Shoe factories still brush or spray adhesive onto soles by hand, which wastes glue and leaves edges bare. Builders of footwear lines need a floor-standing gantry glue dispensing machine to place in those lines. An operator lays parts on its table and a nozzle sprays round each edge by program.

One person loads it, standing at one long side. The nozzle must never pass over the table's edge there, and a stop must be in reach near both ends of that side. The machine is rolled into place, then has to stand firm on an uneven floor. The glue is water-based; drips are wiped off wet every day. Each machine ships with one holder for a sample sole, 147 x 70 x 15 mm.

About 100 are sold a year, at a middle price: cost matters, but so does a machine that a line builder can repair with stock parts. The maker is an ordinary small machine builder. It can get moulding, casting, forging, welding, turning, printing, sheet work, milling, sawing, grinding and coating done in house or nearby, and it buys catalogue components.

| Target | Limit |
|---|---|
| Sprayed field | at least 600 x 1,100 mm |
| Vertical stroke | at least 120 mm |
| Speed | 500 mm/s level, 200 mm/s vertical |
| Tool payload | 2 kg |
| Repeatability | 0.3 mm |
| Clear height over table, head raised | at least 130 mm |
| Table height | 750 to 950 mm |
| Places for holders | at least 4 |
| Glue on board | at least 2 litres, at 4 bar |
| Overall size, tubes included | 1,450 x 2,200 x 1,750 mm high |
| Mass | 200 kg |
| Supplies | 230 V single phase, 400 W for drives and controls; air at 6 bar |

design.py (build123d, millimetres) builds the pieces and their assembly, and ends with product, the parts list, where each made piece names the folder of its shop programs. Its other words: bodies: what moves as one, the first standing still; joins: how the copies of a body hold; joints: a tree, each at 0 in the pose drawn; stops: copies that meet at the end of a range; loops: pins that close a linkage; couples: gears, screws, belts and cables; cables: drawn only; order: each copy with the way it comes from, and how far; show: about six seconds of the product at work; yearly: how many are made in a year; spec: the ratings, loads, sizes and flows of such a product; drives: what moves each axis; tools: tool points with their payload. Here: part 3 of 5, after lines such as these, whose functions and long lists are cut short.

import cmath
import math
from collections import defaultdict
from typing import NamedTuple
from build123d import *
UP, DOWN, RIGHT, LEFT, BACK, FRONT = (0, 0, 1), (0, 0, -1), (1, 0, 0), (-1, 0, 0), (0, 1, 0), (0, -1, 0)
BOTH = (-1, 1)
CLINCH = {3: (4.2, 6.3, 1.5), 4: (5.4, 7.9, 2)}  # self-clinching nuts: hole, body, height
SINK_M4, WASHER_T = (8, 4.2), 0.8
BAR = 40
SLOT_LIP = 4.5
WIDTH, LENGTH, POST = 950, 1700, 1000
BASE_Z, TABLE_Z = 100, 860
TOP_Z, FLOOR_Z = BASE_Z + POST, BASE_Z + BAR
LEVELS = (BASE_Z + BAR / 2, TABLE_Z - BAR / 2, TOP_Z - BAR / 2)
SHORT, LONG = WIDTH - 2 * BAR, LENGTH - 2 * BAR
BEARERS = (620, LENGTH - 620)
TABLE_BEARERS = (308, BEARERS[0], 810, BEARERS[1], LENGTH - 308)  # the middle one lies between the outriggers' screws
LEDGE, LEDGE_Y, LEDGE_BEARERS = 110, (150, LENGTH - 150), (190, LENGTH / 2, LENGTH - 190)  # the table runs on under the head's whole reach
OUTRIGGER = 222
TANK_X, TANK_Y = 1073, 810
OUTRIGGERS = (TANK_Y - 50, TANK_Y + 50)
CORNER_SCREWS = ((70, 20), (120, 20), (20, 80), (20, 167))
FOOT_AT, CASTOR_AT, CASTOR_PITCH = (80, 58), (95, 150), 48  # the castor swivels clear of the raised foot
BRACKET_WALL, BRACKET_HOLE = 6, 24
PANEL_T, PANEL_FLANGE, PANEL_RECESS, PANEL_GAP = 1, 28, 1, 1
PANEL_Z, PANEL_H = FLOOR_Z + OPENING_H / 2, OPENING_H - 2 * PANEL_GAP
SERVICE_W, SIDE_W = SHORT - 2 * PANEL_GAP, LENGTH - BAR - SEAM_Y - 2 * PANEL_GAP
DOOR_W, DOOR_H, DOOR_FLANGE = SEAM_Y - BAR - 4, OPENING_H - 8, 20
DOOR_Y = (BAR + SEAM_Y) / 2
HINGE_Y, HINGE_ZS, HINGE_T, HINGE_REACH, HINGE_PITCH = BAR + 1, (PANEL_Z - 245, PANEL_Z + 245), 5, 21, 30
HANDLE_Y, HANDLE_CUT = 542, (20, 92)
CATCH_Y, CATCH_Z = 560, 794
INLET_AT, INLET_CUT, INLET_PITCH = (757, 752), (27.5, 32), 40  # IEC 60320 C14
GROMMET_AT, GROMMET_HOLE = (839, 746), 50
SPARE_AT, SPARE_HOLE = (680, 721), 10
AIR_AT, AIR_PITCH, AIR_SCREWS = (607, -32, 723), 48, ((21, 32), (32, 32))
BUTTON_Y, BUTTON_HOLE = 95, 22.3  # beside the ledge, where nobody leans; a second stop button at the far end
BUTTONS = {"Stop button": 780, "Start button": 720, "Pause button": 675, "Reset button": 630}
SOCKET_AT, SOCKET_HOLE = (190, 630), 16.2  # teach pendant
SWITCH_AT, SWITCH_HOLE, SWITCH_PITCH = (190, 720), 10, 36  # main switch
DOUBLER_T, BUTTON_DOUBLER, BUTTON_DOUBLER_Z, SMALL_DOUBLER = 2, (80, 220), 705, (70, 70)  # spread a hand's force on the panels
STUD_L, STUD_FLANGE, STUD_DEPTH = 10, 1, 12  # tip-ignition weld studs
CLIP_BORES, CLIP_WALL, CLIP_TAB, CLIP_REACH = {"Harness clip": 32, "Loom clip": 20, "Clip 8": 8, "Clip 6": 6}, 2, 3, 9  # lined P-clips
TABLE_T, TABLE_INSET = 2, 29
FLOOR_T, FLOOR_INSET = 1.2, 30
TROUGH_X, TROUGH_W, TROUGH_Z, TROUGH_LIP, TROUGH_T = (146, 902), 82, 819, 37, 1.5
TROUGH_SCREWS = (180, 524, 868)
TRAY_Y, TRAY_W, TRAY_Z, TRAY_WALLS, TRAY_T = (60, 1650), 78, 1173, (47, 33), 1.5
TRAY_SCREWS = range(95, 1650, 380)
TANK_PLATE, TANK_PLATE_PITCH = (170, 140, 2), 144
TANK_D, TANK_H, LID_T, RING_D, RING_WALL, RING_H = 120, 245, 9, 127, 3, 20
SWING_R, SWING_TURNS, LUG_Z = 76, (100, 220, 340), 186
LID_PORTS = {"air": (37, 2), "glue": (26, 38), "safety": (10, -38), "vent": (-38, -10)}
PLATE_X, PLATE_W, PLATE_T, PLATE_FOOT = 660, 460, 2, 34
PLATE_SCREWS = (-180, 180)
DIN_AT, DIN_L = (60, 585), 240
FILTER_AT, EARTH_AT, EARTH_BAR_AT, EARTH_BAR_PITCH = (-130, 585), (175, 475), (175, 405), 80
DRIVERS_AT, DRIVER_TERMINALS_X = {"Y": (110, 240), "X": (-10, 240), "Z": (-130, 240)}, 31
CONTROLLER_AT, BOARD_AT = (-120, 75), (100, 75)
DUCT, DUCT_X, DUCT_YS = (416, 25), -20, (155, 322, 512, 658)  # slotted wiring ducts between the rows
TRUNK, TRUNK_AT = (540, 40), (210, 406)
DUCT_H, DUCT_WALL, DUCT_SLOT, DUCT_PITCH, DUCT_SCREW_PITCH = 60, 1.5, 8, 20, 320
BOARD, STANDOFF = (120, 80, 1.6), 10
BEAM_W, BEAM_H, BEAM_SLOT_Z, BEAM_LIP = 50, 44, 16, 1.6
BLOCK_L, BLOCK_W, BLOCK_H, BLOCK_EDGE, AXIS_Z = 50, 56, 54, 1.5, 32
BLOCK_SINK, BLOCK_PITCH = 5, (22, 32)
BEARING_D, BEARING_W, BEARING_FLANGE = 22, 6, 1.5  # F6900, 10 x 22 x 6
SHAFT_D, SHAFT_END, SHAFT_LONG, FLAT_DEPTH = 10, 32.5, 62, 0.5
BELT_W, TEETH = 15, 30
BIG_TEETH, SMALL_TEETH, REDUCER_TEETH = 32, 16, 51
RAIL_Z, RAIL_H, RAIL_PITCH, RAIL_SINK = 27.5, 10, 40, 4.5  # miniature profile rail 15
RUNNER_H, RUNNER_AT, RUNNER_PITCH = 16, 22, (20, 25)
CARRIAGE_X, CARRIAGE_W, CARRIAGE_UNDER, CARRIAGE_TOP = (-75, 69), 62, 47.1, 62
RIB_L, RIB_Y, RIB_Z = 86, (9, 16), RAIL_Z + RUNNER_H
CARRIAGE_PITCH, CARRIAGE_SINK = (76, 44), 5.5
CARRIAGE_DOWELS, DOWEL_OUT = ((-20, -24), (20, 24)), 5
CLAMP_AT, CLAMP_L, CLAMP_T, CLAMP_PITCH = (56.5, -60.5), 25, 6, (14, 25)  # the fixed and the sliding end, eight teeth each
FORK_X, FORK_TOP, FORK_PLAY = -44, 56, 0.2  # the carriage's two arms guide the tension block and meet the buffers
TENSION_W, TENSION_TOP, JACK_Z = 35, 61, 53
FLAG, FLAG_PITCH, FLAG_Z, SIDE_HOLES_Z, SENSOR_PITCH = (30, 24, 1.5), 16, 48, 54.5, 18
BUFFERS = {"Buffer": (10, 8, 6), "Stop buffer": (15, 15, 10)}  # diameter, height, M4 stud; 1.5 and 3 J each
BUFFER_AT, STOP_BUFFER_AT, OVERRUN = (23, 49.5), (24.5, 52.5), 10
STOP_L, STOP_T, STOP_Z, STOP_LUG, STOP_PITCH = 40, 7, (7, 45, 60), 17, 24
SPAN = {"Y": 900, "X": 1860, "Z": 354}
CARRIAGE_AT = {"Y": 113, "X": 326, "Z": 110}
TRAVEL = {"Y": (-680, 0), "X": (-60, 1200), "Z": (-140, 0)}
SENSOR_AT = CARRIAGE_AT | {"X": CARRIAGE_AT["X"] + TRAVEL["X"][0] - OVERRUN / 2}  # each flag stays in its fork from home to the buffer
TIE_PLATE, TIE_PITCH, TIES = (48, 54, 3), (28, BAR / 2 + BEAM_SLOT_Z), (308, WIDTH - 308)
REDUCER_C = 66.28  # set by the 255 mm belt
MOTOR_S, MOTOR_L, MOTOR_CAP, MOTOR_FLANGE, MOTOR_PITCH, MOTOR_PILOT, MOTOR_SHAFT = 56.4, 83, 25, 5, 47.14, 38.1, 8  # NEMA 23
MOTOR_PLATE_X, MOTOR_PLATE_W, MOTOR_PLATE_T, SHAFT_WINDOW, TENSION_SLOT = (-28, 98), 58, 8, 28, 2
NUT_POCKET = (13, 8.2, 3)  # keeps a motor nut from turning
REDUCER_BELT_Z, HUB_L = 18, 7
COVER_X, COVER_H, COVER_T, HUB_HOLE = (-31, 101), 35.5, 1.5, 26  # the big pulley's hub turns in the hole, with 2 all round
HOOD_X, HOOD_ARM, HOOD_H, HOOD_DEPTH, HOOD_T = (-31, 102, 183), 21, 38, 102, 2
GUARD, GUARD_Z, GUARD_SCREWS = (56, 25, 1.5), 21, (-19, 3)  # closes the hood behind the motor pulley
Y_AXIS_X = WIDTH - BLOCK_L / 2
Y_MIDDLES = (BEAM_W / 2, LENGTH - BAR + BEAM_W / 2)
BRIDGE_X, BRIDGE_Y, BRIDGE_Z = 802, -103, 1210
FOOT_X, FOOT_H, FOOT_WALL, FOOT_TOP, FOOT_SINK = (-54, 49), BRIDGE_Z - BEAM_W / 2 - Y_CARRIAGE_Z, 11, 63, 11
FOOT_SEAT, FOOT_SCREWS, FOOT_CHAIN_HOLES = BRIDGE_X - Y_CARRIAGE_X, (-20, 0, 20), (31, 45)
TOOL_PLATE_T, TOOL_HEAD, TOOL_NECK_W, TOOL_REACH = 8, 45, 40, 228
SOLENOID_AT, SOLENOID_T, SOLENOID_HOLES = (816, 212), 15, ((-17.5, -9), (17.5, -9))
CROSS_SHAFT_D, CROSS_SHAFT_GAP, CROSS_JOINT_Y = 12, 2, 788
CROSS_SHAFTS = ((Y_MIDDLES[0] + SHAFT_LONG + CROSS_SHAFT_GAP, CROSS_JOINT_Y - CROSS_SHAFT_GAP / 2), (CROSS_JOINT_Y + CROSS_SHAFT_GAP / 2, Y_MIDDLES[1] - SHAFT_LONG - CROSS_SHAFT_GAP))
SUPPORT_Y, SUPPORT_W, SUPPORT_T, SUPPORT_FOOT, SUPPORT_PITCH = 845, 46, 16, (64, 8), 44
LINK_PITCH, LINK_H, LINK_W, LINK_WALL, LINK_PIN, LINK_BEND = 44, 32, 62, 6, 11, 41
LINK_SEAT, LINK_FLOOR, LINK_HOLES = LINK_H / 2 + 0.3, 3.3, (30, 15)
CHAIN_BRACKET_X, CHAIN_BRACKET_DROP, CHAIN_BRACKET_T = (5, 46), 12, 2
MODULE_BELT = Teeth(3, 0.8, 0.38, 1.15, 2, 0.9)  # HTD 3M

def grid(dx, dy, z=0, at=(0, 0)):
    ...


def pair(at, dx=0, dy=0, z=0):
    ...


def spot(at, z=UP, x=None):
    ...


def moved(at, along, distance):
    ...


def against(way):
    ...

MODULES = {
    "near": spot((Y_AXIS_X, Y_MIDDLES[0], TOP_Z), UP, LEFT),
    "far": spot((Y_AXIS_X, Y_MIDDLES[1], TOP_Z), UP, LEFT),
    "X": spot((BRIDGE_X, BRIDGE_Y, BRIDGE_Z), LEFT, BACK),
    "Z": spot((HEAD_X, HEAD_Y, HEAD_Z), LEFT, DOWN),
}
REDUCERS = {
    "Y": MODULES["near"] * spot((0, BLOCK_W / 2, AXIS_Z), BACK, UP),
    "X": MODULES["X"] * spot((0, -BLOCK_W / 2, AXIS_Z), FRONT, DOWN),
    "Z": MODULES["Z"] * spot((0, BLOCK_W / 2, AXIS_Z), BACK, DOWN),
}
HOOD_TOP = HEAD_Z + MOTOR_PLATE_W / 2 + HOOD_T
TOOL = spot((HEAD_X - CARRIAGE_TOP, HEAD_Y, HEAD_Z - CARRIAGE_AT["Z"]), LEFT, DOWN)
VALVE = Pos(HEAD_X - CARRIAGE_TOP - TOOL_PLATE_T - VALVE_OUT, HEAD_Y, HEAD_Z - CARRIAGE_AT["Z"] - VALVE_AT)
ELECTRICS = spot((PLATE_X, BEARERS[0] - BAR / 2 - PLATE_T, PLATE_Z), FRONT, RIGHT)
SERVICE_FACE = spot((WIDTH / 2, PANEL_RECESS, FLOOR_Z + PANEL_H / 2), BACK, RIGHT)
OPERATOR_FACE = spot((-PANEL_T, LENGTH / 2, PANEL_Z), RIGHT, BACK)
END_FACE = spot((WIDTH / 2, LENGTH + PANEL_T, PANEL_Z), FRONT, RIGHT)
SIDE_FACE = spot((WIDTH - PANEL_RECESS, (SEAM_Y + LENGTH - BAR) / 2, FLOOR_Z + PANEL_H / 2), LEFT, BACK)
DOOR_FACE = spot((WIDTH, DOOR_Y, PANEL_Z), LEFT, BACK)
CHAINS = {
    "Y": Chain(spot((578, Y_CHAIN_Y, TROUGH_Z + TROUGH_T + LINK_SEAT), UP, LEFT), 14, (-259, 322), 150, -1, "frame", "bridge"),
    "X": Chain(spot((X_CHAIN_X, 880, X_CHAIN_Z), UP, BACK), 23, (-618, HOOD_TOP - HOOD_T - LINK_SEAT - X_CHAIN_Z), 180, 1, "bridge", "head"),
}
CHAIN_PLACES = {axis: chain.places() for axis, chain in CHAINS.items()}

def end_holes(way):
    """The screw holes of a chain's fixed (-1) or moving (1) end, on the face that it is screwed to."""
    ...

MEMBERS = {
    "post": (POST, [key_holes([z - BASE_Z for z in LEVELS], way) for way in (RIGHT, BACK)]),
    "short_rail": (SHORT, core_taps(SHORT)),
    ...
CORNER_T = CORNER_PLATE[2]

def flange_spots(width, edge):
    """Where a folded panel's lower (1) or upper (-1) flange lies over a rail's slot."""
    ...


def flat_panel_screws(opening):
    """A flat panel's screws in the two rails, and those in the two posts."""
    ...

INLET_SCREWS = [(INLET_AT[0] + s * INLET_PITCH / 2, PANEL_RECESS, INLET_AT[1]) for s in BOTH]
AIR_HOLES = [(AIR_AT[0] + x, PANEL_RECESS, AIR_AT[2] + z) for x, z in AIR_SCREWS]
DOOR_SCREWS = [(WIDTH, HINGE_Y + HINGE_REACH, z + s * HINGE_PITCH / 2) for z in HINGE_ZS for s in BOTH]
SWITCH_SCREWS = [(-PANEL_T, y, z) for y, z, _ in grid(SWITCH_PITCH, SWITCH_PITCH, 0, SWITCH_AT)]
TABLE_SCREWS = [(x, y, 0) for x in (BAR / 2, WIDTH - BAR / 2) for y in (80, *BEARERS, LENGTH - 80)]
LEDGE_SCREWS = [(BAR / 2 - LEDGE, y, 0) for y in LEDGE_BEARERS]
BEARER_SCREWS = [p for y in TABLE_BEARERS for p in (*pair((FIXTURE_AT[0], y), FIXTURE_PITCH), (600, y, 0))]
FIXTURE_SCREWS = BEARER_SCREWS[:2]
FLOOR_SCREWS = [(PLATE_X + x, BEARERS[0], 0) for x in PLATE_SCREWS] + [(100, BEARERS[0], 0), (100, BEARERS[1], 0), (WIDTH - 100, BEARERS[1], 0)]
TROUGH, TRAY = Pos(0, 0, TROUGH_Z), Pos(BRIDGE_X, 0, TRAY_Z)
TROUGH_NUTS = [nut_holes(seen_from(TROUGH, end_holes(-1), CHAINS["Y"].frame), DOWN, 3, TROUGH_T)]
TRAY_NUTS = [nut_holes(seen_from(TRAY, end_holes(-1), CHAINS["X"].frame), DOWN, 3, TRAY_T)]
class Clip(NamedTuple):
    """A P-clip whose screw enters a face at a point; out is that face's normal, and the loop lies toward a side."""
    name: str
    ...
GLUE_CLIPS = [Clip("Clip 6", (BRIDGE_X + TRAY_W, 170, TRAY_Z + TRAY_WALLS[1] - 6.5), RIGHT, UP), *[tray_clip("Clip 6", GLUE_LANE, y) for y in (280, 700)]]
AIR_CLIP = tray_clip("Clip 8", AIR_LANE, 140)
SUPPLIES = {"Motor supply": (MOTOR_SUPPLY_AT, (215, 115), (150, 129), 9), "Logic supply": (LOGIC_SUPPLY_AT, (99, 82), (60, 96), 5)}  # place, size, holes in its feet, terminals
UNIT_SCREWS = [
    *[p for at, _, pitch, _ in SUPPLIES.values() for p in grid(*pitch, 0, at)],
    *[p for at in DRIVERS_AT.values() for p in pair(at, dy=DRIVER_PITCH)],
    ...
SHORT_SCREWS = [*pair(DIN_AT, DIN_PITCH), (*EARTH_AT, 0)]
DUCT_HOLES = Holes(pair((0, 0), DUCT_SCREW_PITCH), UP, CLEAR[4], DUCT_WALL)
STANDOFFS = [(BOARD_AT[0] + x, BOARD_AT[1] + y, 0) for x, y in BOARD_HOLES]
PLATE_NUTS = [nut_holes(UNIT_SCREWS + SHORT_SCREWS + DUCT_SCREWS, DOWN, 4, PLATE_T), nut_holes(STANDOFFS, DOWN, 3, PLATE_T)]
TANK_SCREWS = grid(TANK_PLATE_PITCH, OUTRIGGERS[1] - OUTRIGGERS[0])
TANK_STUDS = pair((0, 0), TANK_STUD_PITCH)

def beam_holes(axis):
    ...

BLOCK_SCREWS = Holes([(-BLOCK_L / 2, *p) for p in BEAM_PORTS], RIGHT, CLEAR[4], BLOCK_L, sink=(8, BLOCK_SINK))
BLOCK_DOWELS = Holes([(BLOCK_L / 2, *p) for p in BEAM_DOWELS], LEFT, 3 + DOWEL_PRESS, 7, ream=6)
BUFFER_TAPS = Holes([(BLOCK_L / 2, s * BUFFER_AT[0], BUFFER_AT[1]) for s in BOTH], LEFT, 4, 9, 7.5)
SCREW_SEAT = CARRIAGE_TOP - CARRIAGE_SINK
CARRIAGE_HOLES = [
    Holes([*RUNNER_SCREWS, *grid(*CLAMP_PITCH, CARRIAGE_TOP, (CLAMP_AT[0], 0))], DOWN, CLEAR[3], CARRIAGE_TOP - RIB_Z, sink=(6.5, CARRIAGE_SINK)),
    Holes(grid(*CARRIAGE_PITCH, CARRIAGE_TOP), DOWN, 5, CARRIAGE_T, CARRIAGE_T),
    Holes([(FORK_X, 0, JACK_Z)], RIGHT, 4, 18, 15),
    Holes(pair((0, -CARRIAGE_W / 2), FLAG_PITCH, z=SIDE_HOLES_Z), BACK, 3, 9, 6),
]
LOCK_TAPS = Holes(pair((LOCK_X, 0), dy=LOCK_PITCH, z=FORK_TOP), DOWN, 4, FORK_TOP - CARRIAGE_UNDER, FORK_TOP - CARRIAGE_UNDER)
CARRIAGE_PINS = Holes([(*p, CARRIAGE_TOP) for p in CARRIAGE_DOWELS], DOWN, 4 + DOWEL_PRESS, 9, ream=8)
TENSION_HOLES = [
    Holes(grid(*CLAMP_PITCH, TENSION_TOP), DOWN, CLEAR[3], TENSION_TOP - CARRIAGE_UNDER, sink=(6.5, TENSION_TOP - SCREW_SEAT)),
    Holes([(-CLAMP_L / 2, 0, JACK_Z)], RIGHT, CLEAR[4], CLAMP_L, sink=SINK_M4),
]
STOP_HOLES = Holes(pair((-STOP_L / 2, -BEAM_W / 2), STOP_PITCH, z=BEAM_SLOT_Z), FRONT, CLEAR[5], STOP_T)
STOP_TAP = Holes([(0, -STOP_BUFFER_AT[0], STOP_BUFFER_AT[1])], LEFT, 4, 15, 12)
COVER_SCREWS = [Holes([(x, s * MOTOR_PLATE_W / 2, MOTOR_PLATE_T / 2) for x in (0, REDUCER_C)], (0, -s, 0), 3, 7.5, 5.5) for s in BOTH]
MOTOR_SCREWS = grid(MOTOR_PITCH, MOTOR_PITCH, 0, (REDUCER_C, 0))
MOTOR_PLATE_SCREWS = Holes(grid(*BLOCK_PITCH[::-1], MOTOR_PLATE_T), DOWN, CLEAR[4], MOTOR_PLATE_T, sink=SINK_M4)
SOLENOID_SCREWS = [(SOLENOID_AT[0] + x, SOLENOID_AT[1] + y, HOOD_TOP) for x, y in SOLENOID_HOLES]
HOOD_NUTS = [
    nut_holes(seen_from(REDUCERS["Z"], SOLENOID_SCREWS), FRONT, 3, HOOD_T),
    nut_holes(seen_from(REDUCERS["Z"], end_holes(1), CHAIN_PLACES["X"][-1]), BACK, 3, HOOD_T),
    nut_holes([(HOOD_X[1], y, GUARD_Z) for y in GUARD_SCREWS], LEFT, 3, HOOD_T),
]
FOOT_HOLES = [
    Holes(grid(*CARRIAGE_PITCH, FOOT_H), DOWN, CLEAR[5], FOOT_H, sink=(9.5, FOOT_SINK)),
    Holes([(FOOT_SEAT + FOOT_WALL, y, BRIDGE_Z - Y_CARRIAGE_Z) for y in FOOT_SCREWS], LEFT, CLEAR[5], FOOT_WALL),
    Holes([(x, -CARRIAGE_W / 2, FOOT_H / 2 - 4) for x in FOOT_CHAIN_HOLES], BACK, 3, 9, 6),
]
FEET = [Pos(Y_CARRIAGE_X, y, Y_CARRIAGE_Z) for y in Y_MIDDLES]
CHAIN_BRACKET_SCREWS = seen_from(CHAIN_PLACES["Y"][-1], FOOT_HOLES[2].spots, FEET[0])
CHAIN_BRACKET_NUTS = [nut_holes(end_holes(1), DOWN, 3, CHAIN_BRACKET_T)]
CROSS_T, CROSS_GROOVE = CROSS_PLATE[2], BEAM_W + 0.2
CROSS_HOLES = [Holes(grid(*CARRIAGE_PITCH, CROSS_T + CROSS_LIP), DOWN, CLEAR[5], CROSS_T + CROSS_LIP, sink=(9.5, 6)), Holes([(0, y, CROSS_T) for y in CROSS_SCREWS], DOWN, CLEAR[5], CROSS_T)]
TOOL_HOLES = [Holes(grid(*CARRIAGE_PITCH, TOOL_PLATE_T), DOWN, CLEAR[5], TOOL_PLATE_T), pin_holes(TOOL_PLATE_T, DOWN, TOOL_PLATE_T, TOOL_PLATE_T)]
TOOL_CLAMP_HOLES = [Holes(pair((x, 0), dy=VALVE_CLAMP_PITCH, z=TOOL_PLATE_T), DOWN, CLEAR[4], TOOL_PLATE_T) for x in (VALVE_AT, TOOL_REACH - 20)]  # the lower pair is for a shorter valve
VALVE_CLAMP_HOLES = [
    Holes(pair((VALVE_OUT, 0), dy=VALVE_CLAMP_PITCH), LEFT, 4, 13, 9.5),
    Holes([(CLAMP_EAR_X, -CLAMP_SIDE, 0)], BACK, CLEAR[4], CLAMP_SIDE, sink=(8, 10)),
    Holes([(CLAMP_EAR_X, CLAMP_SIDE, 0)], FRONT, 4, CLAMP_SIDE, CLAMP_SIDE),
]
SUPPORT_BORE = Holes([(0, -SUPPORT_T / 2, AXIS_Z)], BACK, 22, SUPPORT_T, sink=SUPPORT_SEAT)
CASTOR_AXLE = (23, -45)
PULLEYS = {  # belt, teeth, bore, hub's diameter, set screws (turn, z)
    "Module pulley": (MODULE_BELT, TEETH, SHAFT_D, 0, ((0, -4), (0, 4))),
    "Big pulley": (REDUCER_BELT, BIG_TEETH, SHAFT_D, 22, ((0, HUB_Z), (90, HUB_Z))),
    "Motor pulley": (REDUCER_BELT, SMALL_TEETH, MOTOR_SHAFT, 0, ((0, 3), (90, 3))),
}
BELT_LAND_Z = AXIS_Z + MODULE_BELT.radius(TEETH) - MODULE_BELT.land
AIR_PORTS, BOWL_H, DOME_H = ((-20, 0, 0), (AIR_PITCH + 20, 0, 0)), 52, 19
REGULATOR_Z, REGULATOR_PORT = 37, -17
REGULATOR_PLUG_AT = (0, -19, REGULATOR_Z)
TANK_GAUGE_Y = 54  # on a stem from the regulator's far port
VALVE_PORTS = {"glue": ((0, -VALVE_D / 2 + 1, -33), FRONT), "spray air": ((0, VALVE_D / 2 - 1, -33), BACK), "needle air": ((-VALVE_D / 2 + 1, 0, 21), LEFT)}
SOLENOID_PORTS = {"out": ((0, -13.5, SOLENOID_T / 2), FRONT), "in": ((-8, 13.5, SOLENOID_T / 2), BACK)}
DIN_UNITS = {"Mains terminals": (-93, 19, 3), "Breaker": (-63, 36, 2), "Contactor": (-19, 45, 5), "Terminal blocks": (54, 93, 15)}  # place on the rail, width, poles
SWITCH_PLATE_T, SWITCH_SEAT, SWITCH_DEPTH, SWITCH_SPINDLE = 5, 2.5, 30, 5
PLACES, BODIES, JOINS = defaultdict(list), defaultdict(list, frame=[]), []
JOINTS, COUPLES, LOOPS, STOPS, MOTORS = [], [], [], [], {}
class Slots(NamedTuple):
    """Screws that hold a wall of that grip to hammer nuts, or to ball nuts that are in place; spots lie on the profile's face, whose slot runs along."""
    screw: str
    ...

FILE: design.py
class Stage:
    """A run of assembly steps. Places and ways are given in its frame."""

    def __init__(self, name, frame=Location(), body="frame", steps=None):
        self.name, self.frame, self.body, self.steps = name, frame, body, [] if steps is None else steps

    def within(self, at=Location(), body=None):
        return Stage(self.name, self.frame * at, body or self.body, self.steps)

    def aside(self, name, at=Location(), body=None):
        return Stage(name, self.frame * at, body or self.body)

    def point(self, at=(0, 0, 0)):
        return [round(v, 3) + 0 for v in (self.frame * Pos(*at)).position]

    def way(self, along):
        return [round(v, 4) + 0 for v in (self.frame * Pos(*along)).position - self.frame.position]

    def place(self, name, at=Location(), body=None):
        PLACES[name].append(self.frame * at)
        BODIES[body or self.body].append(f"{name}-{len(PLACES[name])}")
        return BODIES[body or self.body][-1]

    def put(self, what, way=None, travel=60, **words):
        if isinstance(what, Stage):
            self.steps.append({"group": what.name, "steps": what.steps})
            what = [f"@{what.name}"]
        self.steps.append({"put": what if isinstance(what, list) else [what], **({"from": self.way(way), "travel": travel} if way else {}), **words})

    def fit(self, name, at=Location(), way=None, travel=60, join=()):
        copy = self.place(name, at)
        self.put(copy, way, travel)
        if join:
            JOINS.append([copy, *join])
        return copy

    def screws(self, name, spots, out, lift=0, travel=90):
        self.put([self.place(name, spot(moved(at, out, lift), out)) for at in spots], out, travel)

    def hammer_nuts(self, slots):
        name = f"Hammer nut {slots.thread()} slot {slots.slot}"
        for at in slots.spots:
            nut = self.place(name, spot(moved(at, slots.out, -(SLOT_LIP if slots.slot == 8 else BEAM_LIP)), slots.out, slots.along))
            self.put(nut, slots.out, 20, turn={"at": self.point(at), "axis": self.way(slots.out), "angle": 90})

    def ball_nuts(self, slots, way, travel):
        self.put([self.place(f"Ball nut {slots.thread()}", spot(moved(at, slots.out, -SLOT_LIP), slots.out, slots.along)) for at in slots.spots], way, travel)

    def fasten(self, what, way, *slots, travel=60, then=()):
        """then: the screws' further moves, if they are brought round an edge."""
        for row in slots:
            if not row.ball:
                self.hammer_nuts(row)
        self.put(what, way, travel)
        for row in slots:
            self.screws(row.screw, row.spots, row.out, row.grip, 60)
            if then:
                self.steps[-1] = {"put": self.steps[-1]["put"], "path": [self.way(move) for move in (Vector(row.out) * 60, *then)]}

    def clip(self, clip):
        self.fasten(self.place(clip.name, clip.place()), clip.out, Slots("Button screw M5x12", CLIP_TAB, [clip.at], clip.out, BACK if clip.at[0] == BAR / 2 else RIGHT))

    def dowels(self, name, holes, host, proud):
        out = against(holes.along)
        pins = [self.place(name, spot(moved(at, out, proud), holes.along)) for at in holes.spots]
        self.put(pins, out, 20)
        JOINS.extend([pin, host, "press"] for pin in pins)

    def buffers(self, name, taps):
        out = against(taps.along)
        for at in taps.spots:
            self.put([self.place(f"{name} stud", spot(at, out)), self.place(name, spot(at, out))], out, 20)

    def hinge(self, moves, at, axis, **words):
        JOINTS.append({"name": moves, "type": "hinge", "on": self.body, "moves": moves, "at": self.point(at), "axis": self.way(axis), **words})


def with_nuts(stage, name, groups, at=Location(), kind="Clinch nut"):
    """A sheet piece with its clinch nuts pressed in; stainless sheet takes hardened ones."""
    sheet = stage.aside(name.lower(), at)
    host = sheet.fit(name)
    for holes in groups:
        d = next(d for d, (hole, *_) in CLINCH.items() if hole == holes.d)
        nuts = [sheet.place(f"{kind} M{d}", spot(moved(at, holes.along, holes.depth), holes.along)) for at in holes.spots]
        sheet.put(nuts, holes.along, 4)
        JOINS.extend([nut, host, "press"] for nut in nuts)  # the sheet flows into the nut's knurl and groove
    return sheet


EARTHED = {  # each sheet's place, and on it the foot of its earth stud
    "Service panel": (SERVICE_FACE, spot((305, PANEL_T - PANEL_H / 2, STUD_DEPTH), BACK, UP)),
    "Operator panel": (OPERATOR_FACE, spot((-680, 310, PANEL_T), UP, RIGHT)),
    "End panel": (END_FACE, spot((-300, 310, PANEL_T), UP, LEFT)),
    "Side panel": (SIDE_FACE, spot((-390, PANEL_T - PANEL_H / 2, STUD_DEPTH), BACK, LEFT)),
    "Door": (DOOR_FACE, spot((-240, PANEL_T - DOOR_H / 2, STUD_DEPTH), BACK, UP)),
    "Table top": (Pos(0, 0, TABLE_Z), spot((885, 390, 0), DOWN, BACK)),
}


def earthed(stage, name):
    """A cabinet sheet with its own earth stud, tag and nut."""
    (face, foot), sheet = EARTHED[name], stage.aside(name.lower())
    host, tag = sheet.fit(name, face), sheet.within(face * foot)
    tag.fit("Earth stud", way=UP, travel=20, join=(host, "weld"))
    tag.fit("Earth lug", Pos(0, 0, STUD_FLANGE), UP, 20)
    tag.fit("Nut M4", Pos(0, 0, STUD_FLANGE + 1), UP, 20)
    return sheet


def rail_with_screws(stage, name, start, along):
    """A rail with its end screws started; their heads will slide into the slots of the next member."""
    rail = stage.aside(f"{name.lower()} {len(PLACES[name]) + 1}", spot(start, along, RIGHT if along == BACK else UP))
    rail.fit(name)
    for holes in MEMBERS[name.lower().replace(" ", "_")][1]:
        if holes.thread:
            rail.screws("Button screw M8x25", holes.spots, against(holes.along), SLOT_LIP)
    return rail


def ladder(stage, name, z, rails, bearers, *nuts):
    """Two long rails and the bearers between them, with ball nuts slid into these."""
    frame = stage.aside(name)
    frame.put(rail_with_screws(frame, rails[0], (WIDTH - BAR / 2, BAR, z), BACK))
    for y in reversed(bearers):
        frame.put(rail_with_screws(frame, "Short rail", (BAR, y, z), RIGHT), FRONT, y)
    for row in nuts:
        frame.ball_nuts(row, LEFT, SHORT)
    frame.put(rail_with_screws(frame, rails[1], (BAR / 2, BAR, z), BACK), FRONT, 1400)
    return frame


BRACKET_SLOTS = Slots("Button screw M6x16", BRACKET_WALL, [(BRACKET_HOLE, 0, 0)], UP, RIGHT), Slots("Button screw M6x16", BRACKET_WALL, [(0, 0, BRACKET_HOLE)], RIGHT, UP)
POST_BRACKETS = [spot((x, y, TOP_Z - BAR), DOWN, way) for x, way in ((BAR, RIGHT), (WIDTH - BAR, LEFT)) for y in (BAR / 2, LENGTH - BAR / 2)]


def corner_bracket(stage, at, upright=False):
    bracket = stage.within(at)
    bracket.fasten(bracket.place("Corner bracket"), (1, 0, 1), BRACKET_SLOTS[0], BRACKET_SLOTS[1]._replace(ball=upright))


def corner(stage, sx, sy):
    """A corner plate with its castor and foot; sx and sy point into the frame."""
    x0, y0, under = (1 - sx) * WIDTH / 2, (1 - sy) * LENGTH / 2, BASE_Z - CORNER_T
    screws = [(x0 + sx * x, y0 + sy * y, BASE_Z) for x, y in CORNER_SCREWS]
    plate = stage.place("Corner plate", spot((x0, y0, under if sx == sy else BASE_Z), (0, 0, sx * sy), (sx, 0, 0)))
    stage.fasten(plate, DOWN, Slots("Button screw M6x16", CORNER_T, screws[:2], DOWN, RIGHT), Slots("Button screw M6x16", CORNER_T, screws[2:], DOWN, BACK))
    castor = stage.within(Pos(x0 + sx * CASTOR_AT[0], y0 + sy * CASTOR_AT[1], under))
    trail = Rot(0, 0, -90 * sy)
    castor.put([castor.place("Castor fork", trail), castor.place("Castor wheel", trail * spot((CASTOR_AXLE[0], 0, CASTOR_AXLE[1]), BACK))], DOWN, 20)
    castor.screws("Button screw M6x8", grid(CASTOR_PITCH, CASTOR_PITCH, -2), DOWN, travel=20)
    foot = stage.aside(f"foot {len(PLACES['Foot stem']) + 1}", Pos(x0 + sx * FOOT_AT[0], y0 + sy * FOOT_AT[1], 0))
    foot.put([foot.place("Foot stem"), foot.place("Foot pad")])
    foot.fit("Nut M12", spot((0, 0, under), DOWN), UP)
    stage.put(foot, DOWN, 40)


FILTER_POLES = grid(74, 32, 8, FILTER_AT)
ON_TRUNK = Pos(*TRUNK_AT) * Rot(0, 0, 90)

def electrics(stage):
    """Every unit is screwed on from the door's side."""
    plate = with_nuts(stage, "Electrical plate", PLATE_NUTS, ELECTRICS)
    for name, (at, *_) in SUPPLIES.items():
        plate.put([plate.place(name, Pos(*at)), plate.place(f"{name} terminals", Pos(*at))], UP)
    for at in DRIVERS_AT.values():
        plate.put([plate.place("Driver", Pos(*at)), plate.place("Driver terminals", Pos(*at))], UP)
    plate.put([plate.place("Controller", Pos(*CONTROLLER_AT)), *[plate.place("Controller terminals", Pos(*CONTROLLER_AT) * Rot(0, 0, turn)) for turn in (0, 180)]], UP)
    plate.put([plate.place("Mains filter", Pos(*FILTER_AT)), *[plate.place("Filter terminal", Pos(at)) for at in FILTER_POLES]], UP)
    rail = plate.fit("DIN rail", Pos(*DIN_AT), UP)
    plate.fit("Earth bar", Pos(*EARTH_BAR_AT), UP)
    plate.screws("Screw M4x8", UNIT_SCREWS, UP, 3)
    plate.fit("Earth lug", Pos(*EARTH_AT), UP)
    plate.screws("Screw M4x6", SHORT_SCREWS, UP, 1)
    for name, (x, *_) in DIN_UNITS.items():
        plate.fit(name, Pos(DIN_AT[0] + x, DIN_AT[1]), UP, join=(rail, "snap"))
    plate.screws("Standoff", STANDOFFS, UP)
    plate.fit("Interface board", Pos(*BOARD_AT, STANDOFF), UP)
    plate.screws("Screw M3x6", STANDOFFS, UP, STANDOFF + BOARD[2])
    for y in DUCT_YS:
        row = plate.within(Pos(DUCT_X, y))
        channel = row.fit("Driver duct" if y == DUCT_YS[1] else "Wiring duct", way=UP)
        row.screws("Screw M4x6", DUCT_HOLES.spots, UP, DUCT_WALL)
        row.fit("Duct lid", Pos(0, 0, DUCT_H), UP, join=(channel, "snap"))
    plate.fit("Trunk duct", ON_TRUNK, UP)
    plate.within(ON_TRUNK).screws("Screw M4x6", DUCT_HOLES.spots, UP, DUCT_WALL)
    return plate


# Clips under the table frame: the harness to the axes, the inlet's cable, the loom from the operator's panel, and the leads from the far end
HARNESS_CLIP = Clip("Harness clip", (860, TABLE_BEARERS[0], TABLE_Z - BAR), DOWN, LEFT)
INLET_CLIP = Clip("Clip 8", (680, TABLE_BEARERS[0], TABLE_Z - BAR), DOWN, RIGHT)
LOOM_CLIPS = [*[Clip("Loom clip", (BAR / 2, y, TABLE_Z - BAR), DOWN, RIGHT) for y in (350, 520)], *[Clip("Loom clip", (x, BEARERS[0], TABLE_Z - BAR), DOWN, FRONT) for x in (130, 320)]]
FAR_CLIPS = [Clip("Clip 6", (BAR / 2, y, TABLE_Z - BAR), DOWN, RIGHT) for y in (1450, 1200, 950, 700)]

BEARER_SLOTS = Slots("Button screw M5x12", TABLE_T, [(x, y, TABLE_Z) for x, y, _ in BEARER_SCREWS], UP, RIGHT, ball=True)
HINGE_SLOTS = Slots("Countersunk screw M5x16", HINGE_T, [(x, y - 2 * HINGE_REACH, z) for x, y, z in DOOR_SCREWS], RIGHT, UP, ball=True)
FLAT_PANELS = ((END_FACE, SHORT), (OPERATOR_FACE, LONG))


def flat_panel_slots(opening):
    return [Slots("Button screw M5x10", PANEL_T, spots, DOWN, along, ball=along == BACK) for spots, along in zip(flat_panel_screws(opening), (RIGHT, BACK))]


def stand_panels(stage):
    """The folded panels are screwed down while the frame is still open all round; pins on their top edges float in the slots of the table frame."""
    for sheet, name, width in ((earthed(stage, "Side panel"), "Side panel", SIDE_W), (service_panel(stage), "Service panel", SERVICE_W)):
        face = EARTHED[name][0]
        for at in flange_spots(width, -1):
            sheet.within(face).fit("Panel pin", spot(at, FRONT), FRONT, 20, (f"{name}-1", "weld"))
        stage.within(face).fasten(sheet, DOWN, Slots("Button screw M5x10", PANEL_T, flange_spots(width, 1), FRONT, RIGHT), then=((0, 0, 20), (0, -POST, 0)))


def close_panels(stage):
    """The flat panels are screwed on from outside, and come off for service."""
    for sheet, (face, opening) in zip((earthed(stage, "End panel"), operator_panel(stage)), FLAT_PANELS):
        stage.within(face).fasten(sheet, DOWN, *flat_panel_slots(opening), travel=LEDGE + 60)


def build_frame(stage):
    """Posts and rails are held square and at their heights in a jig until their screws are tight."""
    ends = (BAR / 2, LENGTH - BAR / 2)
    stage.put([stage.place("Post", Pos(x, y, BASE_Z)) for x in (BAR / 2, WIDTH - BAR / 2) for y in ends])
    for y in ends:
        stage.put(rail_with_screws(stage, "Short rail", (BAR, y, LEVELS[0]), RIGHT), UP, POST + BAR)
    stage.put(ladder(stage, "floor frame", LEVELS[0], ("Long rail", "Long rail"), BEARERS), UP, POST + BAR)
    stage.ball_nuts(HINGE_SLOTS, UP, POST)
    for face, opening in FLAT_PANELS:
        stage.within(face).ball_nuts(flat_panel_slots(opening)[1], BACK, POST)

    floor = Slots("Button screw M5x10", FLOOR_T, [(x, y, FLOOR_Z) for x, y, _ in FLOOR_SCREWS[2:]], UP, RIGHT)
    under_plate = Slots("Button screw M5x12", FLOOR_T + PLATE_T, [(x, y, FLOOR_Z) for x, y, _ in FLOOR_SCREWS[:2]], UP, RIGHT)
    behind_plate = Slots("Button screw M5x10", PLATE_T, [(PLATE_X + x, BEARERS[0] - BAR / 2, LEVELS[1]) for x in PLATE_SCREWS], FRONT, RIGHT)
    stage.hammer_nuts(under_plate)
    stage.fasten(stage.place("Floor sheet", Pos(0, 0, FLOOR_Z)), UP, floor, travel=POST)
    stage.put(electrics(stage), UP, POST)
    stage.screws(under_plate.screw, under_plate.spots, UP, under_plate.grip)
    stand_panels(stage)

    table = ladder(stage, "table frame", LEVELS[1], ("Tank rail", "Ledge rail"), TABLE_BEARERS, BEARER_SLOTS)
    for y in reversed(LEDGE_BEARERS):
        table.put(rail_with_screws(table, "Ledge bearer", (0, y, LEVELS[1]), LEFT), FRONT, y)
    for y, s in zip(OUTRIGGERS, BOTH):
        outrigger = rail_with_screws(table, "Outrigger", (WIDTH, y, LEVELS[1]), RIGHT)
        outrigger.fit("End cap", Pos(0, 0, OUTRIGGER), UP, join=(f"Outrigger-{len(PLACES['Outrigger'])}", "press"))
        table.put(outrigger, (0, s, 0), 900)
        corner_bracket(table, spot((WIDTH, y + s * BAR / 2, LEVELS[1]), (0, s, 0), RIGHT))
    table.fasten(table.place("Door catch", Pos(WIDTH - BAR, CATCH_Y, CATCH_Z)), LEFT, Slots("Button screw M5x12", 4, pair((WIDTH - BAR, CATCH_Y), dy=22, z=LEVELS[1]), LEFT, BACK))
    for clip in (HARNESS_CLIP, INLET_CLIP, *LOOM_CLIPS, *FAR_CLIPS):
        table.clip(clip)
    table.hammer_nuts(behind_plate)
    stage.put(table, UP, 300)
    stage.screws(behind_plate.screw, behind_plate.spots, FRONT, PLATE_T)
    for y in ends:
        stage.put(rail_with_screws(stage, "Short rail", (BAR, y, LEVELS[1]), RIGHT), UP, 300)
    close_panels(stage)
    stage.within(ELECTRICS * ON_TRUNK).fit("Trunk lid", Pos(0, 0, DUCT_H), UP, join=("Trunk duct-1", "snap"))  # once the cabinet's cables lie in the trunk
    edges = [Slots("Button screw M5x10", TABLE_T, [(x, y, TABLE_Z) for x, y, _ in spots], UP, along) for spots, along in ((TABLE_SCREWS, BACK), (LEDGE_SCREWS, RIGHT))]
    stage.fasten(earthed(stage, "Table top"), UP, *edges, BEARER_SLOTS._replace(spots=BEARER_SLOTS.spots[len(FIXTURE_SCREWS):]), travel=300)

    for at in POST_BRACKETS:
        stage.within(at).ball_nuts(BRACKET_SLOTS[1], DOWN, 100)
    stage.put(rail_with_screws(stage, "Long rail", (WIDTH - BAR / 2, BAR, LEVELS[2]), BACK), UP)
    for y in ends:
        stage.put(rail_with_screws(stage, "Short rail", (BAR, y, LEVELS[2]), RIGHT), UP)
    for at in POST_BRACKETS:
        corner_bracket(stage, at, upright=True)
    for sx in BOTH:
        for sy in BOTH:
            corner(stage, sx, sy)


AIR = Pos(*AIR_AT)
AIR_IN, AIR_OUT = AIR * spot(AIR_PORTS[0], LEFT, UP), AIR * spot(AIR_PORTS[1], RIGHT, DOWN)
INLET = spot((INLET_AT[0], PANEL_RECESS, INLET_AT[1]), FRONT, RIGHT)
CONTROLS = {name: spot((-PANEL_T, BUTTON_Y, z), LEFT, BACK) for name, z in BUTTONS.items()}
FAR_STOP, SOCKET, SWITCH = (spot((-PANEL_T, *at), LEFT, BACK) for at in ((LENGTH - BUTTON_Y, BUTTONS["Stop button"]), SOCKET_AT, SWITCH_AT))


def service_panel(stage):
    sheet = earthed(stage, "Service panel")
    for name, (x, z) in (("Grommet", GROMMET_AT), ("Hole plug", SPARE_AT)):
        sheet.fit(name, spot((x, PANEL_RECESS, z), BACK), FRONT, join=("Service panel-1", "snap"))
    inlet = sheet.fit("Mains inlet", INLET, FRONT)
    sheet.screws("Countersunk screw M3x10", INLET_SCREWS, FRONT, 3)
    sheet.screws("Nut M3", INLET_SCREWS, BACK, PANEL_T)
    sheet.fit("Inlet boot", INLET, BACK, join=(inlet, "press"))  # stretched over the inlet's body
    air = sheet.aside("air unit")
    dial = spot((0, -22, -3), FRONT, RIGHT)
    parts = [("Air unit", Location()), ("Regulator ring", Pos(0, 0, 20)), ("Gauge", dial), ("Gauge dial", dial), ("Sight dome", Pos(AIR_PITCH, 0, 15))]
    parts += [(name, Pos(x, 0, z)) for x in (0, AIR_PITCH) for name, z in (("Air bowl", -17), ("Bowl collar", -24))]
    parts += [("Filter element", Pos(0, 0, -17)), ("Air drain", Pos(0, 0, -17 - BOWL_H))]
    parts += [(name, Pos(AIR_PITCH, 0, z)) for name, z in (("Dome cap", 15 + DOME_H), ("Oil tube", -17), ("Bowl plug", -17 - BOWL_H))]
    air.put([air.place(name, AIR * at) for name, at in parts])
    air.fit("Straight fitting 8", AIR_IN, LEFT)
    air.fit("Large elbow", AIR_OUT, RIGHT)
    sheet.put(air, FRONT)
    sheet.screws("Button screw M5x12", AIR_HOLES, FRONT, 2)
    sheet.fit("Air doubler", spot(moved((Vector(AIR_HOLES[0]) + Vector(AIR_HOLES[1])) / 2, BACK, PANEL_T), BACK, RIGHT), BACK)
    sheet.screws("Nut M5", AIR_HOLES, BACK, PANEL_T + DOUBLER_T)
    return sheet


def operator_panel(stage):
    sheet = earthed(stage, "Operator panel")
    sheet.fit("Button doubler", spot((0, BUTTON_Y, BUTTON_DOUBLER_Z), RIGHT, BACK), RIGHT)
    sheet.fit("Stop doubler", FAR_STOP * Pos(0, 0, -PANEL_T - DOUBLER_T), RIGHT)
    for name, at in (*CONTROLS.items(), ("Stop button", FAR_STOP)):
        sheet.fit(name, at, LEFT)
        sheet.fit("Stop contact" if name == "Stop button" else "Button contact", at * Pos(0, 0, -PANEL_T - DOUBLER_T), RIGHT)
    sheet.fit("Pendant socket", SOCKET, LEFT)
    sheet.fit("Socket nut", SOCKET * Pos(0, 0, -PANEL_T - 3), RIGHT)
    switch = sheet.fit("Main switch", SWITCH * Pos(0, 0, -PANEL_T), RIGHT)
    sheet.fit("Main switch plate", SWITCH, LEFT)
    sheet.screws("Button screw M4x12", SWITCH_SCREWS, LEFT, SWITCH_SEAT)
    sheet.fit("Main switch knob", SWITCH, LEFT, join=(switch, "press"))
    return sheet


def build_cabinet(stage):
    stage.fasten(with_nuts(stage, "Chain trough", TROUGH_NUTS, TROUGH, "Hardened clinch nut"), UP, Slots("Button screw M5x10", TROUGH_T, [(x, BAR / 2, TABLE_Z) for x in TROUGH_SCREWS], UP, RIGHT))

    door, sheet = earthed(stage.within(body="door"), "Door"), "Door-1"
    door.fit("Door handle", DOOR_FACE * Pos(HANDLE_Y - DOOR_Y, 0), RIGHT, join=(sheet, "snap"))
    strike = door.fit("Door strike", spot((WIDTH - PANEL_T, CATCH_Y, CATCH_Z), LEFT, BACK), LEFT, join=(sheet, "glue"))
    for z in HINGE_ZS:
        at = spot((WIDTH, HINGE_Y, z), RIGHT, BACK)
        leaves = [door.place("Hinge door leaf", at), door.place("Hinge frame leaf", at, "frame")]
        door.put(leaves, RIGHT)
    door.screws("Countersunk screw M5x12", DOOR_SCREWS, RIGHT, HINGE_T)
    door.screws("Nut M5", DOOR_SCREWS, LEFT, PANEL_T)
    stage.fasten(door, RIGHT, HINGE_SLOTS)
    stage.hinge("door", (WIDTH + HINGE_T, HINGE_Y, PANEL_Z), DOWN, range=[0, 180], holds_by="hand")  # shut, the catch's magnet holds it with 40 N
    STOPS.extend([{"joint": "door", "at": 0, "between": [strike, "Door catch-1"]}, {"joint": "door", "at": 180, "between": leaves}])


def end_block_with_pulley(module, name, at, shaft, body, long_end=BACK):
    block = module.aside(f"{body} block", at)
    housing = block.fit(name)
    block.dowels("Dowel 3x10", BLOCK_DOWELS, housing, DOWEL_OUT)
    block.buffers("Buffer", BUFFER_TAPS)
    module.within(at).hinge(body, (0, 0, AXIS_Z), BACK if name == "Drive block" else FRONT)
    rotor = block.within(body=body)
    axle = spot((0, 0, AXIS_Z), long_end, RIGHT)
    wheel = rotor.fit("Module pulley", axle, RIGHT)
    journal = rotor.fit(shaft, axle, long_end, 110)
    for s in BOTH:
        out = (0, s, 0)
        seat = spot((0, s * BLOCK_W / 2, AXIS_Z), out, RIGHT)
        rings = [block.place("Flanged bearing outer", seat), rotor.place("Flanged bearing inner", seat)]
        block.put(rings, out)
        JOINS.extend([[rings[0], housing, "press"], [rings[1], journal, "press"]])
        rotor.fit("Circlip", seat * Pos(0, 0, BEARING_FLANGE), out, join=(journal, "snap"))
    rotor.screws("Set screw M4x4", pair((SHAFT_D / 2 - FLAT_DEPTH * (name == "Drive block"), 0), dy=8, z=AXIS_Z), RIGHT, 4)
    fixed = module.within(at)
    fixed.put(block, LEFT)
    fixed.screws("Screw M4x55", BLOCK_SCREWS.spots, LEFT, -BLOCK_SINK)
    return wheel


def carriage_with_tensioner(slide, key):
    carriage = slide.aside(f"{key} carriage")
    carriage.dowels("Dowel 4x12", CARRIAGE_PINS, carriage.fit("Carriage"), DOWEL_OUT)
    block = carriage.within(Pos(CLAMP_AT[1], 0, 0))
    block.fit("Tension block", way=UP)
    block.screws("Screw M4x35", TENSION_HOLES[1].spots, LEFT, -SINK_M4[1])  # draws the belt to 150 N
    carriage.screws("Washer M4", LOCK_TAPS.spots, UP, TENSION_TOP - FORK_TOP)
    carriage.screws("Screw M4x12", LOCK_TAPS.spots, UP, TENSION_TOP - FORK_TOP + WASHER_T)
    return carriage


def belt_module(stage, key, axis, carrier, mover, shaft, long_end=BACK):
    module = stage.aside(f"{key} module", MODULES[key], carrier)
    span, middle, prefix = SPAN[axis], CARRIAGE_AT[axis], "far" if key == "far" else axis
    module.fit(f"{axis} beam")
    module.fit(f"{axis} rail", Pos(span / 2, 0, RAIL_Z), UP)
    module.screws("Screw M3x10", beam_holes(axis)[0].spots, UP, RAIL_H - RAIL_SINK)
    slide = module.within(Pos(middle, 0, 0), mover)
    for s in BOTH:
        slide.fit(f"{axis} runner", Pos(s * RUNNER_AT, 0, RAIL_Z), RIGHT, span - middle + 30)
    drive = end_block_with_pulley(module, "Drive block", Location(), shaft, f"{axis} shaft", long_end)
    idler = end_block_with_pulley(module, "Idler block", spot((span, 0, 0), UP, LEFT), "Idler shaft", f"{prefix} idler")
    clamps = [slide.fit("Belt clamp", Pos(x, 0, BELT_LAND_Z), UP) for x in CLAMP_AT]
    belt = module.place(f"{axis} belt", spot((0, 0, AXIS_Z), BACK, RIGHT))
    module.put(belt, in_place="threaded")  # an open length with its ends in the two clamps, drawn as a loop
    slide.put(carriage_with_tensioner(slide, key), UP)
    slide.screws("Screw M3x16", CARRIAGE_HOLES[0].spots, UP, -CARRIAGE_SINK)
    slide.within(Pos(CLAMP_AT[1], 0, 0)).screws("Screw M3x16", TENSION_HOLES[0].spots, UP, SCREW_SEAT - TENSION_TOP)
    COUPLES.append({"follows": f"{prefix} idler", "drive": f"{axis} shaft", "between": [idler, drive], "belt": belt})
    if key != "far":
        way = 1 if axis == "X" else -1
        module.fasten(module.place("Home sensor", sensor_place(axis)), FRONT, Slots("Screw M3x8", 3, pair((SENSOR_AT[axis], -BEAM_W / 2), SENSOR_PITCH, z=BEAM_SLOT_Z), FRONT, RIGHT, 6))
        slide.fit("Home flag", spot((0, -CARRIAGE_W / 2, FLAG_Z), FRONT, RIGHT), UP)
        slide.screws("Screw M3x6", CARRIAGE_HOLES[3].spots, FRONT, FLAG[2])
        JOINTS.append({"name": axis, "type": "slide", "on": carrier, "moves": mover, "at": slide.point((0, 0, RIB_Z)), "axis": module.way((way, 0, 0)), "range": list(TRAVEL[axis])})
        COUPLES.insert(0, {"follows": f"{axis} shaft", "drive": axis, "between": [clamps[0], drive], "belt": belt, "ratio": way * 360 / (TEETH * MODULE_BELT.pitch)})
        reducer(module, axis, spot((0, 0, AXIS_Z), long_end, RIGHT))
    return module


def sensor_place(axis):
    return spot((SENSOR_AT[axis], -BEAM_W / 2, BEAM_SLOT_Z), FRONT, RIGHT)


def motor_place(axis):
    return Pos(REDUCER_C, 0, 0) * Rot(0, 0, -90 if axis == "Y" else 0)


def grip_shaft(stage, name, at, screw):
    """A pulley with one set screw on the shaft's flat and one across it."""
    pulley = stage.within(at)
    wheel, (*_, bore, _, screws) = pulley.fit(name, way=UP if name == "Big pulley" else DOWN), PULLEYS[name]
    for turn, z in screws:
        out = tuple(Vector(1, 0).rotate(Axis.Z, turn))
        pulley.screws(screw, [(0, 0, z)], out, bore / 2 - FLAT_DEPTH * (turn == 0) + int(screw[-1]), 20)
    return wheel


def reducer(module, axis, axle):
    plate = Stage(module.name, REDUCERS[axis], module.body, module.steps)
    kind, rotor = "Brake motor" if axis == "Z" else "Motor", f"{axis} rotor"
    plate.fit("Motor plate", way=UP)
    plate.screws("Screw M4x12", MOTOR_PLATE_SCREWS.spots, UP, -MOTOR_PLATE_SCREWS.sink[1])
    motor = plate.aside(f"{axis} motor")
    spindle = Pos(REDUCER_C, 0, 0) * Rot(0, 0, 180 / SMALL_TEETH)
    MOTORS[axis] = [motor.place(kind, motor_place(axis)), motor.place(f"{kind} shaft", spindle, rotor)]
    motor.put([*MOTORS[axis], motor.place(f"{kind} plug", motor_place(axis))])
    small = grip_shaft(motor.within(body=rotor), "Motor pulley", spindle * spot((0, 0, REDUCER_BELT_Z), DOWN, RIGHT), "Set screw M4x4")
    plate.put(motor, DOWN, 40)
    plate.put([plate.place("Nut M5", Pos(x, y, MOTOR_PLATE_T - NUT_POCKET[2])) for x, y, _ in MOTOR_SCREWS], UP, 20)
    plate.screws("Screw M5x16", MOTOR_SCREWS, DOWN, MOTOR_FLANGE, 120)
    big = grip_shaft(module.within(body=f"{axis} shaft"), "Big pulley", axle * Pos(0, 0, BLOCK_W / 2 + REDUCER_BELT_Z), "Set screw M4x6")
    belt = plate.place("Reducer belt", Pos(0, 0, REDUCER_BELT_Z))
    plate.put(belt, in_place="threaded")  # it goes on together with the big pulley
    plate.hinge(rotor, (REDUCER_C, 0, 0), UP)
    COUPLES.append({"follows": rotor, "drive": f"{axis} shaft", "between": [small, big], "belt": belt})
    if axis != "Z":
        cover(plate, plate.place("Belt cover"), COVER_T)


def cover(plate, sheet, t):
    plate.put(sheet, UP, 110)
    for holes in COVER_SCREWS:
        plate.screws("Button screw M3x6", holes.spots, against(holes.along), t, 20)


def tie_plates(stage, y):
    z = (LEVELS[2] + TOP_Z + BEAM_SLOT_Z) / 2
    for x in TIES:
        rows = [Slots(screw, TIE_PLATE[2], pair((x, y), TIE_PITCH[0], z=level), FRONT, RIGHT, slot) for screw, level, slot in (("Button screw M5x12", LEVELS[2], 8), ("Button screw M5x8", TOP_Z + BEAM_SLOT_Z, 6))]
        stage.fasten(stage.place("Tie plate", spot((x, y, z), FRONT, RIGHT)), FRONT, *rows)


def build_y_axis(stage):
    stage.put(belt_module(stage, "near", "Y", "frame", "bridge", "Through shaft"), UP)
    tie_plates(stage, Y_MIDDLES[0] - BEAM_W / 2)
    line = stage.within(Pos(Y_AXIS_X, 0, TOP_Z + AXIS_Z), "Y shaft")
    near = line.fit("End coupling", spot((0, CROSS_SHAFTS[0][0] - CROSS_SHAFT_GAP / 2, 0), BACK, UP), BACK, join=("Through shaft-1", "clamp"))
    shaft = line.fit("Near cross shaft", spot((0, CROSS_SHAFTS[0][0], 0), BACK), BACK, join=(near, "clamp"))
    middle = line.fit("Middle coupling", spot((0, CROSS_JOINT_Y, 0), BACK, UP), BACK, join=(shaft, "clamp"))
    support = stage.aside("shaft support", Pos(Y_AXIS_X, SUPPORT_Y, TOP_Z))
    housing, seat = support.fit("Shaft support"), spot(SUPPORT_BORE.spots[0], BACK)
    rings = [support.place("Support bearing outer", seat), support.place("Support bearing inner", seat, "Y shaft")]
    support.put(rings, FRONT)
    JOINS.append([rings[0], housing, "press"])
    stage.fasten(support, UP, Slots("Button screw M5x16", SUPPORT_FOOT[1], pair((WIDTH - BAR / 2, SUPPORT_Y), dy=SUPPORT_PITCH, z=TOP_Z), UP, BACK))
    shaft = line.fit("Far cross shaft", spot((0, CROSS_SHAFTS[1][0], 0), BACK), BACK, 100, (middle, "clamp"))
    JOINS.append([rings[1], shaft, "press"])  # a light push fit on h6 shafting, which lets the shaft float
    far = line.fit("End coupling", spot((0, CROSS_SHAFTS[1][1] + CROSS_SHAFT_GAP / 2, 0), FRONT, UP), BACK, join=(shaft, "clamp"))
    stage.put(belt_module(stage, "far", "Y", "frame", "bridge", "Drive shaft"), BACK, 100)
    JOINS.append([far, "Drive shaft-1", "clamp"])
    tie_plates(stage, Y_MIDDLES[1] - BEAM_W / 2)


def lay_chain(stage, axis):
    chain, (*links, last) = CHAINS[axis], CHAIN_PLACES[axis]
    start, before = stage.within(chain.frame, chain.carrier), chain.carrier
    start.fit("Chain fixed end", way=UP)
    start.screws("Screw M3x8", end_holes(-1), UP, LINK_FLOOR, 40)
    for k, (at, bend) in enumerate(zip(links, chain.bends()), 1):
        body = f"{axis} link {k}"
        stage.put(stage.place("Chain link", at, body), in_place="opened")  # its cheeks are sprung over the last link's pins
        stage.within(at, before).hinge(body, (0, 0, 0), FRONT, range=[round(-bend - 2 * (k > 1), 1), round(LINK_BEND + 1 - bend, 1)], limp=True)
        before = body
    end = stage.within(last, chain.mover)
    end.put(end.place("Chain moving end"), in_place="opened")
    LOOPS.append({"between": [before, chain.mover], "at": end.point(), "axis": end.way(FRONT)})
    return end


def end_stops(module):
    """The head would meet a Y module before the X module's own buffers; these stop it just past its range."""
    (first, last), room = (CARRIAGE_AT["X"] + end for end in TRAVEL["X"]), OVERRUN + BUFFERS["Stop buffer"][1]
    for name, x, turn in (("near stop", first + CARRIAGE_X[0] - room, 0), ("far stop", last + CARRIAGE_X[1] + room, 180)):
        at = Pos(x, 0, 0) * Rot(0, 0, turn)
        stop = module.aside(name, at)
        stop.fit("End stop")
        stop.buffers("Stop buffer", STOP_TAP)
        module.within(at).fasten(stop, FRONT, Slots("Screw M5x12", STOP_T, STOP_HOLES.spots, FRONT, RIGHT, 6))


def chain_tray(bridge):
    tray = with_nuts(bridge, "Chain tray", TRAY_NUTS, TRAY, "Hardened clinch nut")
    clips = tray.within(TRAY.inverse())
    for clip in (*GLUE_CLIPS, AIR_CLIP):
        clips.fit(clip.name, clip.place(), clip.out)
        clips.screws("Button screw M5x10", [clip.at], clip.out, CLIP_TAB)
        clips.screws("Nut M5", [clip.at], against(clip.out), TRAY_T, 20)
    return tray

def build_bridge(stage):
    bridge = stage.within(body="bridge")
    for at in FEET:
        bridge.fit("Bridge foot", at, UP)
        bridge.within(at).screws("Screw M5x20", FOOT_HOLES[0].spots, UP, -FOOT_SINK)
    bracket = bridge.within(CHAIN_PLACES["Y"][-1])
    bracket.put(with_nuts(bracket, "Chain bracket", CHAIN_BRACKET_NUTS, kind="Hardened clinch nut"), BACK)
    bracket.screws("Screw M3x6", CHAIN_BRACKET_SCREWS, BACK, CHAIN_BRACKET_T)
    lay_chain(stage, "Y").screws("Screw M3x8", end_holes(1), UP, LINK_FLOOR, 30)
    module = belt_module(stage, "X", "X", "bridge", "head", "Drive shaft", FRONT)
    end_stops(module)
    feet = Slots("Screw M5x16", FOOT_WALL, [(BRIDGE_X, y + dy, BRIDGE_Z) for y in Y_MIDDLES for dy in FOOT_SCREWS], RIGHT, BACK, 6)
    Stage(module.name, body="bridge", steps=module.steps).hammer_nuts(feet)
    bridge.put(module, UP, 200)
    bridge.screws(feet.screw, feet.spots, RIGHT, FOOT_WALL, 30)
    bridge.fasten(chain_tray(bridge), UP, Slots("Button screw M5x6", TRAY_T, [(BRIDGE_X, y, BRIDGE_Z) for y in TRAY_SCREWS], RIGHT, BACK, 6))


SOLENOIDS = [Pos(*SOLENOID_AT, HOOD_TOP + k * SOLENOID_T) for k in range(2)]
SOLENOID_OUTS = [at * spot(*SOLENOID_PORTS["out"], way) for at, way in zip(SOLENOIDS, (LEFT, UP))]
SOLENOID_INS = [at * spot(*SOLENOID_PORTS["in"], LEFT) for at in SOLENOIDS]
VALVE_ELBOWS = {port: VALVE * spot(at, out, UP) for port, (at, out) in VALVE_PORTS.items()}


def build_head(stage):
    head = stage.within(body="head")
    module = belt_module(stage, "Z", "Z", "head", "slide", "Drive shaft")
    cross = Stage(module.name, MODULES["X"] * Pos(CARRIAGE_AT["X"], 0, CARRIAGE_TOP), "head", module.steps)
    cross.fasten(cross.place("Cross plate"), DOWN, Slots("Screw M5x16", CROSS_T, CROSS_HOLES[1].spots, DOWN, BACK, 6))
    head.put(module, LEFT, 120)
    head.within(cross.frame).screws("Screw M5x16", CROSS_HOLES[0].spots, UP, -CROSS_HOLES[0].sink[1])

    tool = stage.aside("tool", body="slide")
    tool.fit("Tool plate", TOOL)
    clamp = tool.fit("Valve clamp", VALVE, LEFT)
    tool.within(TOOL).screws("Screw M4x16", TOOL_CLAMP_HOLES[0].spots, DOWN, TOOL_PLATE_T)
    valve = [tool.place(name, VALVE) for name in ("Spray valve", "Air cap", "Nozzle")]
    tool.put(valve, UP, 120)
    tool.within(VALVE).screws("Screw M4x25", VALVE_CLAMP_HOLES[1].spots, FRONT, -VALVE_CLAMP_HOLES[1].sink[1])
    JOINS.append([clamp, valve[0], "clamp"])
    for port, at in VALVE_ELBOWS.items():
        tool.fit("Small elbow", at, VALVE_PORTS[port][1])
    stage.put(tool, LEFT)
    stage.within(TOOL, "slide").screws("Screw M5x16", TOOL_HOLES[0].spots, UP)

    end = lay_chain(stage, "X")
    hood = head.within(REDUCERS["Z"])
    cover(hood, with_nuts(hood, "Hood", HOOD_NUTS), HOOD_T)
    hood.fit("Hood guard", spot((HOOD_X[1], 0, GUARD_Z), RIGHT, BACK), RIGHT, 30)
    hood.screws("Button screw M3x6", HOOD_NUTS[2].spots, RIGHT, GUARD[2], 30)
    end.screws("Screw M3x8", end_holes(1), UP, LINK_FLOOR, 40)
    for at, out, into, outlet in zip(SOLENOIDS, SOLENOID_OUTS, SOLENOID_INS, ("Small elbow", "Throttle elbow")):
        head.fit("Solenoid valve", at, UP)
        head.fit(outlet, out, FRONT)
        head.fit("Small elbow", into, BACK)
    head.screws("Screw M3x35", SOLENOID_SCREWS, UP, 2 * SOLENOID_T)


TANK = Pos(TANK_X, TANK_Y, TABLE_Z + TANK_PLATE[2])
ON_LID = {port: TANK * Pos(*at, TANK_H + LID_T) for port, at in LID_PORTS.items()}
VALVE_RISE = {"glue": 64, "vent": 16}
TANK_AIR, TANK_GLUE = ON_LID["air"] * spot((REGULATOR_PORT, 0, REGULATOR_Z), LEFT, UP), ON_LID["glue"] * Pos(0, 0, VALVE_RISE["glue"] + 18)


def build_tank(stage):
    seat = stage.aside("tank seat")
    plate = seat.fit("Tank plate", Pos(TANK_X, TANK_Y, TABLE_Z))
    seat.fit("Tank ring", TANK, UP, join=(plate, "weld"))
    stage.fasten(seat, UP, Slots("Button screw M5x10", TANK_PLATE[2], [(TANK_X + x, TANK_Y + y, TABLE_Z) for x, y, _ in TANK_SCREWS], UP, RIGHT))
    tank = stage.aside("tank")
    parts = [("Tank", TANK), ("Tank seal", TANK * Pos(0, 0, TANK_H - 1.2)), ("Tank lid", TANK * Pos(0, 0, TANK_H)), ("Safety valve", ON_LID["safety"])]
    parts += [("Tank regulator", ON_LID["air"]), ("Tank regulator ring", ON_LID["air"] * spot((27, 0, REGULATOR_Z), RIGHT)), ("Glue cock", ON_LID["glue"]), ("Vent cock", ON_LID["vent"])]
    dial = ON_LID["air"] * spot((0, TANK_GAUGE_Y, REGULATOR_Z), BACK, LEFT)
    parts += [("Tank gauge", dial), ("Tank gauge dial", dial), ("Regulator plug", ON_LID["air"] * spot(REGULATOR_PLUG_AT, FRONT)), ("Hose tail", ON_LID["vent"] * Pos(0, 0, VALVE_RISE["vent"] + 18))]
    parts += [(f"{port.title()} lever", ON_LID[port] * Pos(0, 0, VALVE_RISE[port]) * Rot(0, turn, 0)) for port, turn in (("glue", -8), ("vent", 172))]
    for turn in SWING_TURNS:
        hinge = TANK * Rot(0, 0, turn) * Pos(SWING_R, 0, 0)
        parts += [("Swing bolt", hinge * Pos(0, 0, LUG_Z)), ("Eye nut", hinge * Pos(0, 0, TANK_H + LID_T) * Rot(0, 0, 10 - turn))]
    tank.put([tank.place(name, at) for name, at in parts])
    tank.fit("Air cock", TANK_AIR, LEFT, 10)
    tank.fit("Straight fitting 6", TANK_GLUE, UP)
    stage.put(tank, UP)
    stage.within(TANK).screws("Wing nut M6", TANK_STUDS, DOWN, TANK_PLATE[2], 50)
    # The levers are keyed and nutted on their stems
    JOINS.extend([f"{a}-1", f"{b}-1", "press"] for a, b in (("Glue lever", "Glue cock"), ("Vent lever", "Vent cock"), ("Tank regulator ring", "Tank regulator")))


WALL_PLUG = spot((1050, 1120, 0), UP, BACK)
AIR_COUPLER = spot((494, -20, 103), (0.75, 0, -0.66), BACK)
INLINE = spot((960, -12, 912), UP, RIGHT)
MAIN_Y = spot((702, -34, 672), (0.82, -0.06, -0.57), (0.57, 0, 0.82))
HEAD_BRANCH = spot((725, SOLENOID_AT[1] + 27.5, HOOD_TOP + SOLENOID_T), RIGHT, UP)
